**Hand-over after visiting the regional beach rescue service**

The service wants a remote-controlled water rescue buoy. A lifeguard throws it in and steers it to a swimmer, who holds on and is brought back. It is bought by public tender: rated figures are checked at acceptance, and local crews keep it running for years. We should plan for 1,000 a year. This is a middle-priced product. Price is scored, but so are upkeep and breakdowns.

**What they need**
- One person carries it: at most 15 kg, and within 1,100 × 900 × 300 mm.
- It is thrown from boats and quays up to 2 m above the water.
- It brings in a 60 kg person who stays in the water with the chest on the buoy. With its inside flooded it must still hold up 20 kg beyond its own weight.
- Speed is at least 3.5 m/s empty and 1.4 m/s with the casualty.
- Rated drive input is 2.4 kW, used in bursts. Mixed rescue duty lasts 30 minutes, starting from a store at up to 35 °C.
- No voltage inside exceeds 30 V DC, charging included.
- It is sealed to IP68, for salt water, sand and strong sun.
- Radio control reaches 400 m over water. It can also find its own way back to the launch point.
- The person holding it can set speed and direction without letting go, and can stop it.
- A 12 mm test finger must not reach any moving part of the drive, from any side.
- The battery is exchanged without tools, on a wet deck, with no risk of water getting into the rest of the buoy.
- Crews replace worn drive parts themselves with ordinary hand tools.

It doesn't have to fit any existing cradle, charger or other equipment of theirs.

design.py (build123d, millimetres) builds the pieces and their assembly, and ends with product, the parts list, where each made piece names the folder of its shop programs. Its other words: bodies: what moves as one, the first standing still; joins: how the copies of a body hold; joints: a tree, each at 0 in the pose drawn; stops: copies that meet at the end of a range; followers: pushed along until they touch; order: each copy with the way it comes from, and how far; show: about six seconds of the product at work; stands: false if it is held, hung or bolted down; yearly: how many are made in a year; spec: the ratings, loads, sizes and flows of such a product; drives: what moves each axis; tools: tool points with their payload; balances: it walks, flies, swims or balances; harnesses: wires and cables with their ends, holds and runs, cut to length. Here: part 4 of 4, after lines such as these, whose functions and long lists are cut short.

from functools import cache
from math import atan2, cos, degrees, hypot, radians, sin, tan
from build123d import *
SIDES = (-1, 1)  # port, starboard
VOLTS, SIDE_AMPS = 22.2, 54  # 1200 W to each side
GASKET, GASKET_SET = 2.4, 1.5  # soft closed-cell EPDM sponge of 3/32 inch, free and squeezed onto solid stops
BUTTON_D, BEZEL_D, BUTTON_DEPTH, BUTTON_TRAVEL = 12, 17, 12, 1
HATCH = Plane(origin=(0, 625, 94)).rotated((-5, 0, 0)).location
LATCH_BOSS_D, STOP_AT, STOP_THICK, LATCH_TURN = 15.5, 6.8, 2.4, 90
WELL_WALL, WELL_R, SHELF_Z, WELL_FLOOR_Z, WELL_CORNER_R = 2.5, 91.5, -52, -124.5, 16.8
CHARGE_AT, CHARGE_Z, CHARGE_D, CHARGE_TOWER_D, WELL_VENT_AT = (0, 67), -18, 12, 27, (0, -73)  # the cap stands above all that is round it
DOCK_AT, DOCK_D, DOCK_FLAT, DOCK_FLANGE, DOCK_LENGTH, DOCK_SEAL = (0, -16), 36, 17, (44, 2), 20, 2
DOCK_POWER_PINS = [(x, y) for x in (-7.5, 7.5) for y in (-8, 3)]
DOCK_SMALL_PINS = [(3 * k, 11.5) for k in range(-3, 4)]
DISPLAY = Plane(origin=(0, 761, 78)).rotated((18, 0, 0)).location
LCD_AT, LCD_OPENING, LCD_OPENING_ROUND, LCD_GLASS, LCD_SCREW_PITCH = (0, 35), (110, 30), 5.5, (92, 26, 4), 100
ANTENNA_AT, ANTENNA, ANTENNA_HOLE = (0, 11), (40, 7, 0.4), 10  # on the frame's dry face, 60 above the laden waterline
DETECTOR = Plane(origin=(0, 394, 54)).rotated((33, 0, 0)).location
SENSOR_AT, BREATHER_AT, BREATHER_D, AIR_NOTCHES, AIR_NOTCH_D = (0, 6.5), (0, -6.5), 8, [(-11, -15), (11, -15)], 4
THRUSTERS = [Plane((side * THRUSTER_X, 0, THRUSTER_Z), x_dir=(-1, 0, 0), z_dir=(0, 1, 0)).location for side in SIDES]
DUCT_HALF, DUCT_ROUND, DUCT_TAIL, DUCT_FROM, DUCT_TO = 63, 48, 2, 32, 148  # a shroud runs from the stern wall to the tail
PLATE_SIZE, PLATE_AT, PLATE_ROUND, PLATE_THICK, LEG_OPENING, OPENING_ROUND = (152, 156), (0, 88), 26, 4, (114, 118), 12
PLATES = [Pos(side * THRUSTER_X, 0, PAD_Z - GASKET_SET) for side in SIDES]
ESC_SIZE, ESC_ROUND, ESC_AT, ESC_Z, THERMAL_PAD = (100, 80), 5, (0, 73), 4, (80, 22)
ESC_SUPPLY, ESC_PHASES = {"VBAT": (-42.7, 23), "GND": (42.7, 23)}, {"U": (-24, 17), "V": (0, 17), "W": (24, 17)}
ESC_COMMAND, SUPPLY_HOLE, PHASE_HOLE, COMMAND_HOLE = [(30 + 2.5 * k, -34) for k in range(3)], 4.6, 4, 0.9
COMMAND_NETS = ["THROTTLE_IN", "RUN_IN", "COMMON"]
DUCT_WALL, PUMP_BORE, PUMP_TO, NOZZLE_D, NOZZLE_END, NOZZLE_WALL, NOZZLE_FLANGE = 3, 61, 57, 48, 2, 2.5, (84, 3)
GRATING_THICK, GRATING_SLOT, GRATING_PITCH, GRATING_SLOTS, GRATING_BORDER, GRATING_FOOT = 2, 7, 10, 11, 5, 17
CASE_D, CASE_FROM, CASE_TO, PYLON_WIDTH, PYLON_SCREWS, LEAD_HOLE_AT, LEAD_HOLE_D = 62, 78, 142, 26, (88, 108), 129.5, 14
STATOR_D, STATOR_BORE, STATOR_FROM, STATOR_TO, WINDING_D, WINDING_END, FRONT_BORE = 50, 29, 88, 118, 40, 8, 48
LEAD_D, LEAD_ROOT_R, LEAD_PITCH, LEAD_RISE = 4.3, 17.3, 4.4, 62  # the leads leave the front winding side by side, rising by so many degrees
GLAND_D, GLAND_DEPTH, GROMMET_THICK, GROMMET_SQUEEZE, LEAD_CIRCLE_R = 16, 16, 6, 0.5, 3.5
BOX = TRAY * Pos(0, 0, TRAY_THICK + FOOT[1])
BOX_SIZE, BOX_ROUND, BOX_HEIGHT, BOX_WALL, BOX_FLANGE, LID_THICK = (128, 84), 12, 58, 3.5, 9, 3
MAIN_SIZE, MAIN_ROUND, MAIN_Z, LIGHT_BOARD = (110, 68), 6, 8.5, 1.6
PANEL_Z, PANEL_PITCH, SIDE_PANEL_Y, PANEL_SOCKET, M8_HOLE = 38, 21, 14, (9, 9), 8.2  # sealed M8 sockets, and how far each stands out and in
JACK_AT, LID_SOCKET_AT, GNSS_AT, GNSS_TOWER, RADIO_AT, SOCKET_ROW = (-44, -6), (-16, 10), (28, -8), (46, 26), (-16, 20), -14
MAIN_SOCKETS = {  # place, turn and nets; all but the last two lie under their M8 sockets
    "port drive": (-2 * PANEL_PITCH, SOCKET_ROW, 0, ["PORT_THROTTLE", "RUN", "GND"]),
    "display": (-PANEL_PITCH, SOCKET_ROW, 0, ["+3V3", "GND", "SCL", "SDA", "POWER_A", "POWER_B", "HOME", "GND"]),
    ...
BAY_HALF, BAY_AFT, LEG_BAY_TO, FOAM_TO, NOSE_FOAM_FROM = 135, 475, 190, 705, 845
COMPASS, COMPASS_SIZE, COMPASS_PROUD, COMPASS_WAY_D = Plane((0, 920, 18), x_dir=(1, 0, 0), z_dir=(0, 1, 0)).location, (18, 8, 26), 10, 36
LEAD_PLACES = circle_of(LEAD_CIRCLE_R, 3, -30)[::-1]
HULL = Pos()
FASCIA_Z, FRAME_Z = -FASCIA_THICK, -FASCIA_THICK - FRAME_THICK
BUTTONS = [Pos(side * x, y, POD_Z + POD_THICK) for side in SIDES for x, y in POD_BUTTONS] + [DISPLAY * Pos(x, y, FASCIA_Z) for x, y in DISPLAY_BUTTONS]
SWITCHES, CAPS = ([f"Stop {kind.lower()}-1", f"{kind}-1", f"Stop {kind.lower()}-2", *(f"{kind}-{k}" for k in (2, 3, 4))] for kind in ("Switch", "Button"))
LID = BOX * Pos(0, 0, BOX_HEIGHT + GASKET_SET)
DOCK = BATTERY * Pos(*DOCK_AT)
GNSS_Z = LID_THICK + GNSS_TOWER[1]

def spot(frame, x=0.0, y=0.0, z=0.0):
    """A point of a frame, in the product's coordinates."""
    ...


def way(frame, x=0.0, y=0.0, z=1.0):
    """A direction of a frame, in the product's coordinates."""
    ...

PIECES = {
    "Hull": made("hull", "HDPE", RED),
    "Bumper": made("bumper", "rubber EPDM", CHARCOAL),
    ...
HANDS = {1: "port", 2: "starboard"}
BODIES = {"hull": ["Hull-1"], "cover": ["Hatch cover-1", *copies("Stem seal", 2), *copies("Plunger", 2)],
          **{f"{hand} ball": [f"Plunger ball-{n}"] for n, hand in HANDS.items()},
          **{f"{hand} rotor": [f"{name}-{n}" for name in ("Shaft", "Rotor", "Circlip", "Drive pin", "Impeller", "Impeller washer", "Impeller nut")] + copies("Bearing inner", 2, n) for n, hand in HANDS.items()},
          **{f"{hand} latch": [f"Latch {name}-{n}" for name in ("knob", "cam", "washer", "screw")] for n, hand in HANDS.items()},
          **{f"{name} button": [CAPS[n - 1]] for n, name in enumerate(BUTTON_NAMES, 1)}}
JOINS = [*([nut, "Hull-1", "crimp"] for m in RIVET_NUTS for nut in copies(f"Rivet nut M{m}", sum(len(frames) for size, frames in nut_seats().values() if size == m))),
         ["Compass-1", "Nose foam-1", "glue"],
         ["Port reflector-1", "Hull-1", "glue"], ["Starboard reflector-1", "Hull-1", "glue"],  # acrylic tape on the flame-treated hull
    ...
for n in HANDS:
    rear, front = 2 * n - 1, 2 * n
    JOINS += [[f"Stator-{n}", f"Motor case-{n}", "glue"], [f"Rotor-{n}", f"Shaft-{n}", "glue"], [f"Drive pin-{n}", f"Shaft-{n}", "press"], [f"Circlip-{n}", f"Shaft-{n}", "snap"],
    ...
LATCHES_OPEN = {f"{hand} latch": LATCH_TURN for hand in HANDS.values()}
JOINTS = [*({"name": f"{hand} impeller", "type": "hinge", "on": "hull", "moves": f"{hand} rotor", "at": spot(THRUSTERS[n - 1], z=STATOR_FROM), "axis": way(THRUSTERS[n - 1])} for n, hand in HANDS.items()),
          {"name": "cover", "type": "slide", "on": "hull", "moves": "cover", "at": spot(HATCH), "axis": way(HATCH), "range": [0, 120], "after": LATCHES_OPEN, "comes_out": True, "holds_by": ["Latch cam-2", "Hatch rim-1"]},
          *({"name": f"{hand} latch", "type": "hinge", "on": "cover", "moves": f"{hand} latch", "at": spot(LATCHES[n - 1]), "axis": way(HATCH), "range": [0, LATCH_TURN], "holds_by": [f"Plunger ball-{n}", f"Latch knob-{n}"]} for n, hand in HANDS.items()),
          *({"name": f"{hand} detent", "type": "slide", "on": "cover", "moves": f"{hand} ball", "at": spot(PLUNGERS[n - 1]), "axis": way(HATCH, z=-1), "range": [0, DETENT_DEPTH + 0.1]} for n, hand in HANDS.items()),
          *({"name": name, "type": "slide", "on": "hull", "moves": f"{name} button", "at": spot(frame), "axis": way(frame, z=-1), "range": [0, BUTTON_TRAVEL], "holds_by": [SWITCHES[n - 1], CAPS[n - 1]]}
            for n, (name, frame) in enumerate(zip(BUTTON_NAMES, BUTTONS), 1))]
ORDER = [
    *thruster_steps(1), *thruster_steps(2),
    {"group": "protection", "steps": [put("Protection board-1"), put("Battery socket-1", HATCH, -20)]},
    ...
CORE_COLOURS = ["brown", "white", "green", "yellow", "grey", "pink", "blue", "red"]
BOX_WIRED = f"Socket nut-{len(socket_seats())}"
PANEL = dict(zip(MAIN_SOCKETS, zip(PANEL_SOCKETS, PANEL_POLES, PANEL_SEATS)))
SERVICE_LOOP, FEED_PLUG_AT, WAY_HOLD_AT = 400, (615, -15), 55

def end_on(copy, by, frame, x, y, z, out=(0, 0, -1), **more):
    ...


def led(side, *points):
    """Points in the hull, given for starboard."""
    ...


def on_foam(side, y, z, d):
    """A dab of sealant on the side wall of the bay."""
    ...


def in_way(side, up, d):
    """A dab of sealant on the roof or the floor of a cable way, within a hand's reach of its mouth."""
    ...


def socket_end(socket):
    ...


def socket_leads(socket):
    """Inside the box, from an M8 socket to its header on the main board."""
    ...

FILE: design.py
def box_cable(socket, d, ends, runs, tails=(), *, leaves, holds=None, after="Tray screw-1", plugged=None, far_nets=None):
    """A cable from an angled M8 plug on the box to the end "far". Where its jacket ends there, its cores go on to the pins in tails."""
    copy, poles, seat = PANEL[socket]
    cores = list(enumerate(zip(MAIN_SOCKETS[socket][3], CORE_COLOURS), 1))
    plug = end_on(copy, f"M8 {poles}", seat, 0, 0, PANEL_SOCKET[0], (0, 0, 1), after=plugged or after, keyed="by its poles and a coloured ring")
    plug |= {"exit": way(HULL, *leaves), "row": way(HULL, *seat.z_axis.direction.cross(Vector(leaves)))}
    return {"name": f"{socket.capitalize()} cable", "after": after, "ends": {"plug": plug} | ends, "holds": holds or {}, "runs": runs,
            "cables": [{"kind": f"{len(cores)}x0.14 cable", "d": d, "from": "plug", "to": "far",
                        "cores": [[f"{net}>{far_nets[k - 1]}" if far_nets else net, str(k), str(k), colour, 0.1] for k, (net, colour) in cores]}],
            "wires": [[net, f"far.{k}", tail, f"0.14 mm2 {colour}", 0.1] for (k, (net, colour)), tail in zip(cores, tails)]}


def switch_end(n):
    return end_on(SWITCHES[n - 1], "JST GH 2", BUTTONS[n - 1], 0, 0, -BUTTON_DEPTH, keyed="by the length and colour of its cores")


def power_pair(start, end):
    return [[net, start[k], end[k], f"10 mm2 {colour} silicone", SIDE_AMPS] for k, (net, colour) in enumerate((("GND", "black"), ("VBAT", "red")))]


def side_harnesses(n):
    hand, side, plate, axis, esc = HANDS[n], SIDES[n - 1], PLATES[n - 1], THRUSTERS[n - 1], f"Speed controller-{n}"
    name, potted, fitted, root = hand.capitalize(), f"Potting dam-{n}", f"@thruster {n}", STATOR_TO + WINDING_END
    pads = {net: {"board": esc, "ref": f"J{k}", "by": "solder", "out": way(plate)} for k, net in enumerate([*ESC_SUPPLY, *ESC_PHASES, "command"], 1)}
    roots = {phase: end_on(f"Stator-{n}", "lead", axis, -k * LEAD_PITCH, LEAD_ROOT_R, root, (0, tan(radians(LEAD_RISE)), 1)) for k, phase in enumerate(ESC_PHASES, -1)}
    gland = {phase: {"by": f"Lead grommet-{n}", "at": spot(plate, x, LEAD_HOLE_AT + y, GROMMET_THICK / 2 - PLATE_THICK - GLAND_DEPTH), "along": way(plate)} for phase, (x, y) in zip(ESC_PHASES, LEAD_PLACES)}
    phases = {"name": f"{name} phase leads", "after": potted,
              "ends": {f"root {phase}": roots[phase] for phase in ESC_PHASES} | {phase: pads[phase] for phase in ESC_PHASES},
              "holds": {f"gland {phase}": gland[phase] for phase in ESC_PHASES},
              "runs": [[f"root {phase}", inside, f"gland {phase}", 100, spot(plate, x / 2, (LEAD_HOLE_AT + ESC_AT[1] + y) / 2, 32), phase] for inside, (phase, (x, y)) in zip((23, 24, 23), ESC_PHASES.items())],
              "wires": [[phase, f"root {phase}.1", f"{phase}.1", f"AWG8 {colour} PTFE", 44] for phase, colour in zip(ESC_PHASES, ("yellow", "blue", "orange"))]}  # etched, so that the potting bonds
    # The plug pair stands on the bay's wall, clear of the bilge and in reach of the hatch.
    fore, aft = ({"on": "Hull foam-1", "by": "SB50", "amps": 80, "at": spot(HULL, side * (BAY_HALF - 8.5), *FEED_PLUG_AT), "out": way(HULL, 0, s, 0), "row": way(HULL),
                  "keyed": "either side's feed will do"} for s in (1, -1))
    feed = {"name": f"{name} feed", "after": "Dock nut-1",
            "ends": {"dock": end_on("Dock plug-1", "lead", DOCK, 0, DOCK_POWER_PINS[n - 1][1], -DOCK_LENGTH, pitch=2 * DOCK_POWER_PINS[-1][0]),
                     "plug": fore | {"mates": f"{name} power leads.plug", "after": "@well"}},
            "runs": [{"via": ["dock", SERVICE_LOOP, *led(side, (25, 560 + 15 * n, -70), (38, 505 + 5 * n, -70), (85, 505 + 5 * n, -70), (97, 600, -68), (95, 678, -60), (124, 688, -17)), "plug"], "dressed": True}],
            "wires": power_pair(("dock.1", "dock.2"), ("plug.1", "plug.2"))}
    power = {"name": f"{name} power leads", "after": potted,
             "ends": {"plug": aft | {"mates": f"{name} feed.plug", "after": fitted}, **{net: pads[net] for net in ESC_SUPPLY}},
             "holds": {"foam": in_way(side, -1, 11) | {"after": fitted}, "fork": {"at": spot(plate, 0, 175, 60), "along": way(plate, 0.25 * side, -1, 0)}},
             "runs": [["plug", 85, "foam"], {"via": ["foam", 367, "fork"], "cover": "ties"},
                      *(["fork", 130, spot(plate, 0.8 * x, ESC_AT[1] + y + 20, 52), net] for net, (x, y) in ESC_SUPPLY.items())],
             "wires": power_pair(("plug.1", "plug.2"), ("GND.1", "VBAT.1"))}
    drive = box_cable(f"{hand} drive", 3.8, {"far": pads["command"]},
                      [["plug", 130, *led(side, (90, 700, 0), (122, 680, 15)), "bay", 142, "way"],
                       {"via": ["way", 542, *led(side, (215, 350, 30), (288, 200, 42)), spot(plate, ESC_COMMAND[1][0] / 2, 120, 80), spot(plate, ESC_COMMAND[1][0], 50, 55), "far"], "dressed": True}],
                      holds={"bay": on_foam(side, 640, 20, 3.8) | {"after": fitted}, "way": in_way(side, 1, 3.8) | {"after": fitted}}, leaves=(side, 0, 0), after=potted, plugged=fitted, far_nets=COMMAND_NETS)
    pod = box_cable(f"{hand} pod", 3.9, {"far": {"by": "strip", "at": spot(HULL, side * 185, 757, -3), "along": way(HULL, side, -0.2, 0)}, "stop": switch_end(2 * n - 1), "turn": switch_end(2 * n)},
                    [["plug", 130, *led(side, (100, 735, -10), (130, 730, 0), (160, 752, 0)), "far"], ["far", 45, *led(side, (210, 758, -7)), "stop"], ["far", 70, *led(side, (222, 745, -7)), "turn"]],
                    ["stop.1", "stop.2", "turn.1", "turn.2"], leaves=(0, -1, 0))
    return [phases, feed, power, drive, pod]


SMALL_PINS_Y, SMALL_PITCH = DOCK_SMALL_PINS[0][1], DOCK_SMALL_PINS[4][0]
HARNESSES = [
    *side_harnesses(1), *side_harnesses(2), *(socket_leads(socket) for socket in PANEL),
    box_cable("supply", 4.2, {"far": end_on("Dock plug-1", "solder", DOCK, *DOCK_SMALL_PINS[4], -DOCK_LENGTH, pitch=SMALL_PITCH)},
              [["plug", SERVICE_LOOP, *led(1, (15, 685, -52), (-55, 640, -50), (-55, 565, -48), (0, 540, -45), (70, 555, -45), (85, 595, -38)), "tape", 87, spot(HATCH, 22, -4, -157), "far"]],
              holds={"tape": {"by": "tape", "on": "Battery well-1", "at": spot(HATCH, 65, -4, WELL_FLOOR_Z - WELL_WALL - 2.3), "along": way(HATCH, -1, 0, 0)}}, leaves=(0.6, 0, -1), after="Dock nut-1", plugged="@well"),
    box_cable("display", 4.9, {"far": {"by": "strip", "at": spot(HULL, -18, 748, 36), "along": way(HULL, 0, 1, 0.2)}, "power": switch_end(5), "home": switch_end(6),
                               "lcd": end_on("LCD-1", "JST GH 4", DISPLAY, *LCD_AT, FRAME_Z - LCD_GLASS[2] - 6)},
              [["plug", 75, *led(-1, (20, 712, 22)), "far"], ["far", 100, *led(1, (-8, 800, 45)), "lcd"], ["far", 120, *led(-1, (55, 795, 45)), "power"], ["far", 170, *led(1, (0, 805, 32), (55, 805, 42)), "home"]],
              ["lcd.1", "lcd.2", "lcd.3", "lcd.4", "power.1", "power.2", "home.1", "home.2"], leaves=(0, 0, 1)),
    box_cable("detector", 3.8, {"far": end_on("Body sensor-1", "JST GH 3", DETECTOR, *SENSOR_AT, GASKET_SET)},
              [["plug", 145, *led(1, (50, 700, 18), (105, 690, 30)), "side", 210, *led(1, (110, 520, 28)), "aft", 115, *led(1, (10, 450, 22)), "far"]],
              holds={"side": on_foam(1, 650, 32, 3.8), "aft": {"by": "glue", "on": "Hull foam-1", "at": spot(HULL, 36, BAY_AFT + 2.2, 25), "along": way(HULL, -1, 0, 0), "after": "@detector"}}, leaves=(0.6, 0, 1)),
    box_cable("compass", 3.9, {"far": end_on("Compass-1", "lead", COMPASS, 0, 0, 0, pitch=1)}, [["plug", 140, *led(-1, (22, 835, 28)), "far"]], leaves=(0, 1, 0), after="Compass-1", plugged="Tray screw-1"),
    {"name": "Charge leads", "after": "Charging nut-1",
     "ends": {"socket": end_on("Charging socket-1", "lead", HATCH, *CHARGE_AT, CHARGE_Z - 16, pitch=4),
              "dock": end_on("Dock plug-1", "solder", DOCK, DOCK_SMALL_PINS[0][0] + SMALL_PITCH / 2, SMALL_PINS_Y, -DOCK_LENGTH, pitch=SMALL_PITCH)},
     "holds": {"tape": {"by": "tape", "on": "Battery well-1", "at": spot(HATCH, -22, 36, WELL_FLOOR_Z - WELL_WALL - 2.3), "along": way(HATCH, 0.1, -1, 0)}},
     "runs": [{"via": ["socket", 125, spot(HATCH, -18, 62, -120), "tape", 65, spot(HATCH, -14, 8, -152), "dock"], "cover": "twisted"}],
     "wires": [["CHARGE_RETURN", "socket.1", "dock.1", "AWG18 black silicone", 5], ["CHARGE", "socket.2", "dock.2", "AWG18 red silicone", 5]]},
    {"name": "Antenna lead", "after": "@display",
     "ends": {"antenna": end_on("Radio antenna-1", "lead", DISPLAY, *ANTENNA_AT, FRAME_Z - 2), "jack": end_on("Antenna jack-1", "SMA", LID, *JACK_AT, LID_THICK + 10, (0, 0, 1))},
     "runs": [["antenna", 100, *led(-1, (10, 790, 55), (38, 780, 55)), "jack"]],
     "cables": [{"kind": "coax", "d": 1.13, "from": "antenna", "to": "jack"}]},
    {"name": "Radio lead", "after": BOX_WIRED,
     "ends": {"jack": end_on("Antenna jack-1", "lead", LID, *JACK_AT, LID_THICK - 9),
              "radio": end_on("Main board-1", "U.FL", BOX, RADIO_AT[0] + 5, RADIO_AT[1] + 4, MAIN_Z + LIGHT_BOARD + 3.3, (0, 0, 1), exit=way(BOX, 0, -1, 0))},
     "runs": [["radio", 110, spot(BOX, -16, 2, 20), spot(BOX, -32, 2, 28), "jack"]],
     "cables": [{"kind": "coax", "d": 1.13, "from": "radio", "to": "jack"}]},
    {"name": "Satellite lead", "after": BOX_WIRED,
     "ends": {"board": socket_end("satellite"), "receiver": end_on("Satellite receiver-1", "lead", LID, *GNSS_AT, GNSS_Z - 9, pitch=1.2)},
     "runs": [["board", 125, spot(BOX, 26, 26, 30), spot(BOX, 12, 8, 38), spot(BOX, 20, -4, 50), "receiver"]],
     "wires": [[net, f"board.{k}", f"receiver.{k}", f"AWG28 {colour} silicone", 0.05] for k, (net, colour) in enumerate(zip(MAIN_SOCKETS["satellite"][3], CORE_COLOURS), 1)]}]

# 450 Kv is 0.021 N m an ampere: less friction, 1.1 N m at 54 A and 1.6 at the controller's 80 A.
# The battery's 444 Wh last the rated half hour at a mean of 890 W, and 11 minutes at the full 2400 W.
# Its cells warm by 18 K in the first case and 48 K in the second; from 60 C on their thermistors the throttle is eased, and only at 80 C is it cut.
# The rated 60 kg are a person in the water, chest on the deck, who bears on it with about 25 kg; the hull's 60 litres have 48 kg to spare.
# Flooded, 30 litres of foam and the pieces' own 10 still lift 27 kg beside the buoy itself.
RATED_TORQUE, PEAK_TORQUE, RATED_RPM, THRUST = 1.1, 1.6, 8600, 145
product = {
    "name": "Remote-controlled rescue buoy", "yearly": 1000,
    "pieces": PIECES, "bodies": BODIES, "joins": JOINS, "joints": JOINTS, "order": ORDER, "harnesses": HARNESSES,
    "stops": [{"joint": f"{hand} latch", "at": angle, "between": [f"Latch cam-{n}", "Hatch cover-1"]} for n, hand in HANDS.items() for angle in (0, LATCH_TURN)],
    "followers": [{"joint": f"{hand} detent", "between": [f"Plunger ball-{n}", f"Latch knob-{n}"], "toward": -1} for n, hand in HANDS.items()],
    "drives": [{"joint": f"{hand} impeller", "by": [f"Stator-{n}", f"Rotor-{n}"], "rated": RATED_TORQUE, "peak": PEAK_TORQUE, "speed": 6 * RATED_RPM} for n, hand in HANDS.items()],
    "tools": [{"on": "Hull-1", "at": spot(HULL, 0, 480, 100), "payload_kg": 60}],
    "balances": True, "stands": False,
    "show": [{"move": {"power": BUTTON_TRAVEL}, "seconds": 0.3}, {"move": {"power": 0, "turn to port": BUTTON_TRAVEL, "turn to starboard": BUTTON_TRAVEL}, "seconds": 0.3},
             {"move": {"turn to port": 0, "turn to starboard": 0, "port impeller": 1080, "starboard impeller": 1080}, "seconds": 1.6, "steady": True},
             {"move": {"turn to port": BUTTON_TRAVEL, "port impeller": 720, "starboard impeller": 1800}, "seconds": 1.1, "steady": True},
             {"move": {"turn to port": 0, "turn to starboard": BUTTON_TRAVEL, "port impeller": 1440, "starboard impeller": 1440}, "seconds": 1.1, "steady": True},
             {"move": {"turn to starboard": 0, "port stop": BUTTON_TRAVEL}, "seconds": 0.3}, {"move": {"port stop": 0, **LATCHES_OPEN}, "seconds": 0.6}, {"move": {"cover": 120}, "seconds": 0.8}, {"move": {"cover": 0}, "seconds": 0.6},
             {"move": dict.fromkeys(LATCHES_OPEN, 0), "seconds": 0.4}],
    "spec": {"size": [780, 260, 980], "grams": 13000, "volts": VOLTS, "watts": 2400, "ip": 68, "run_hours": 0.5,
             "flows": [{"of": "sea water", "bar": 0.5, "in": spot(axis, 42, 10, DUCT_TO - 3), "out": spot(axis, 0, -14, NOZZLE_END + 1), "bore": GRATING_SLOT} for axis in THRUSTERS],
             "loads": [{"on": f"Motor case-{n}", "newtons": THRUST, "way": way(THRUSTERS[n - 1])} for n in HANDS]}}
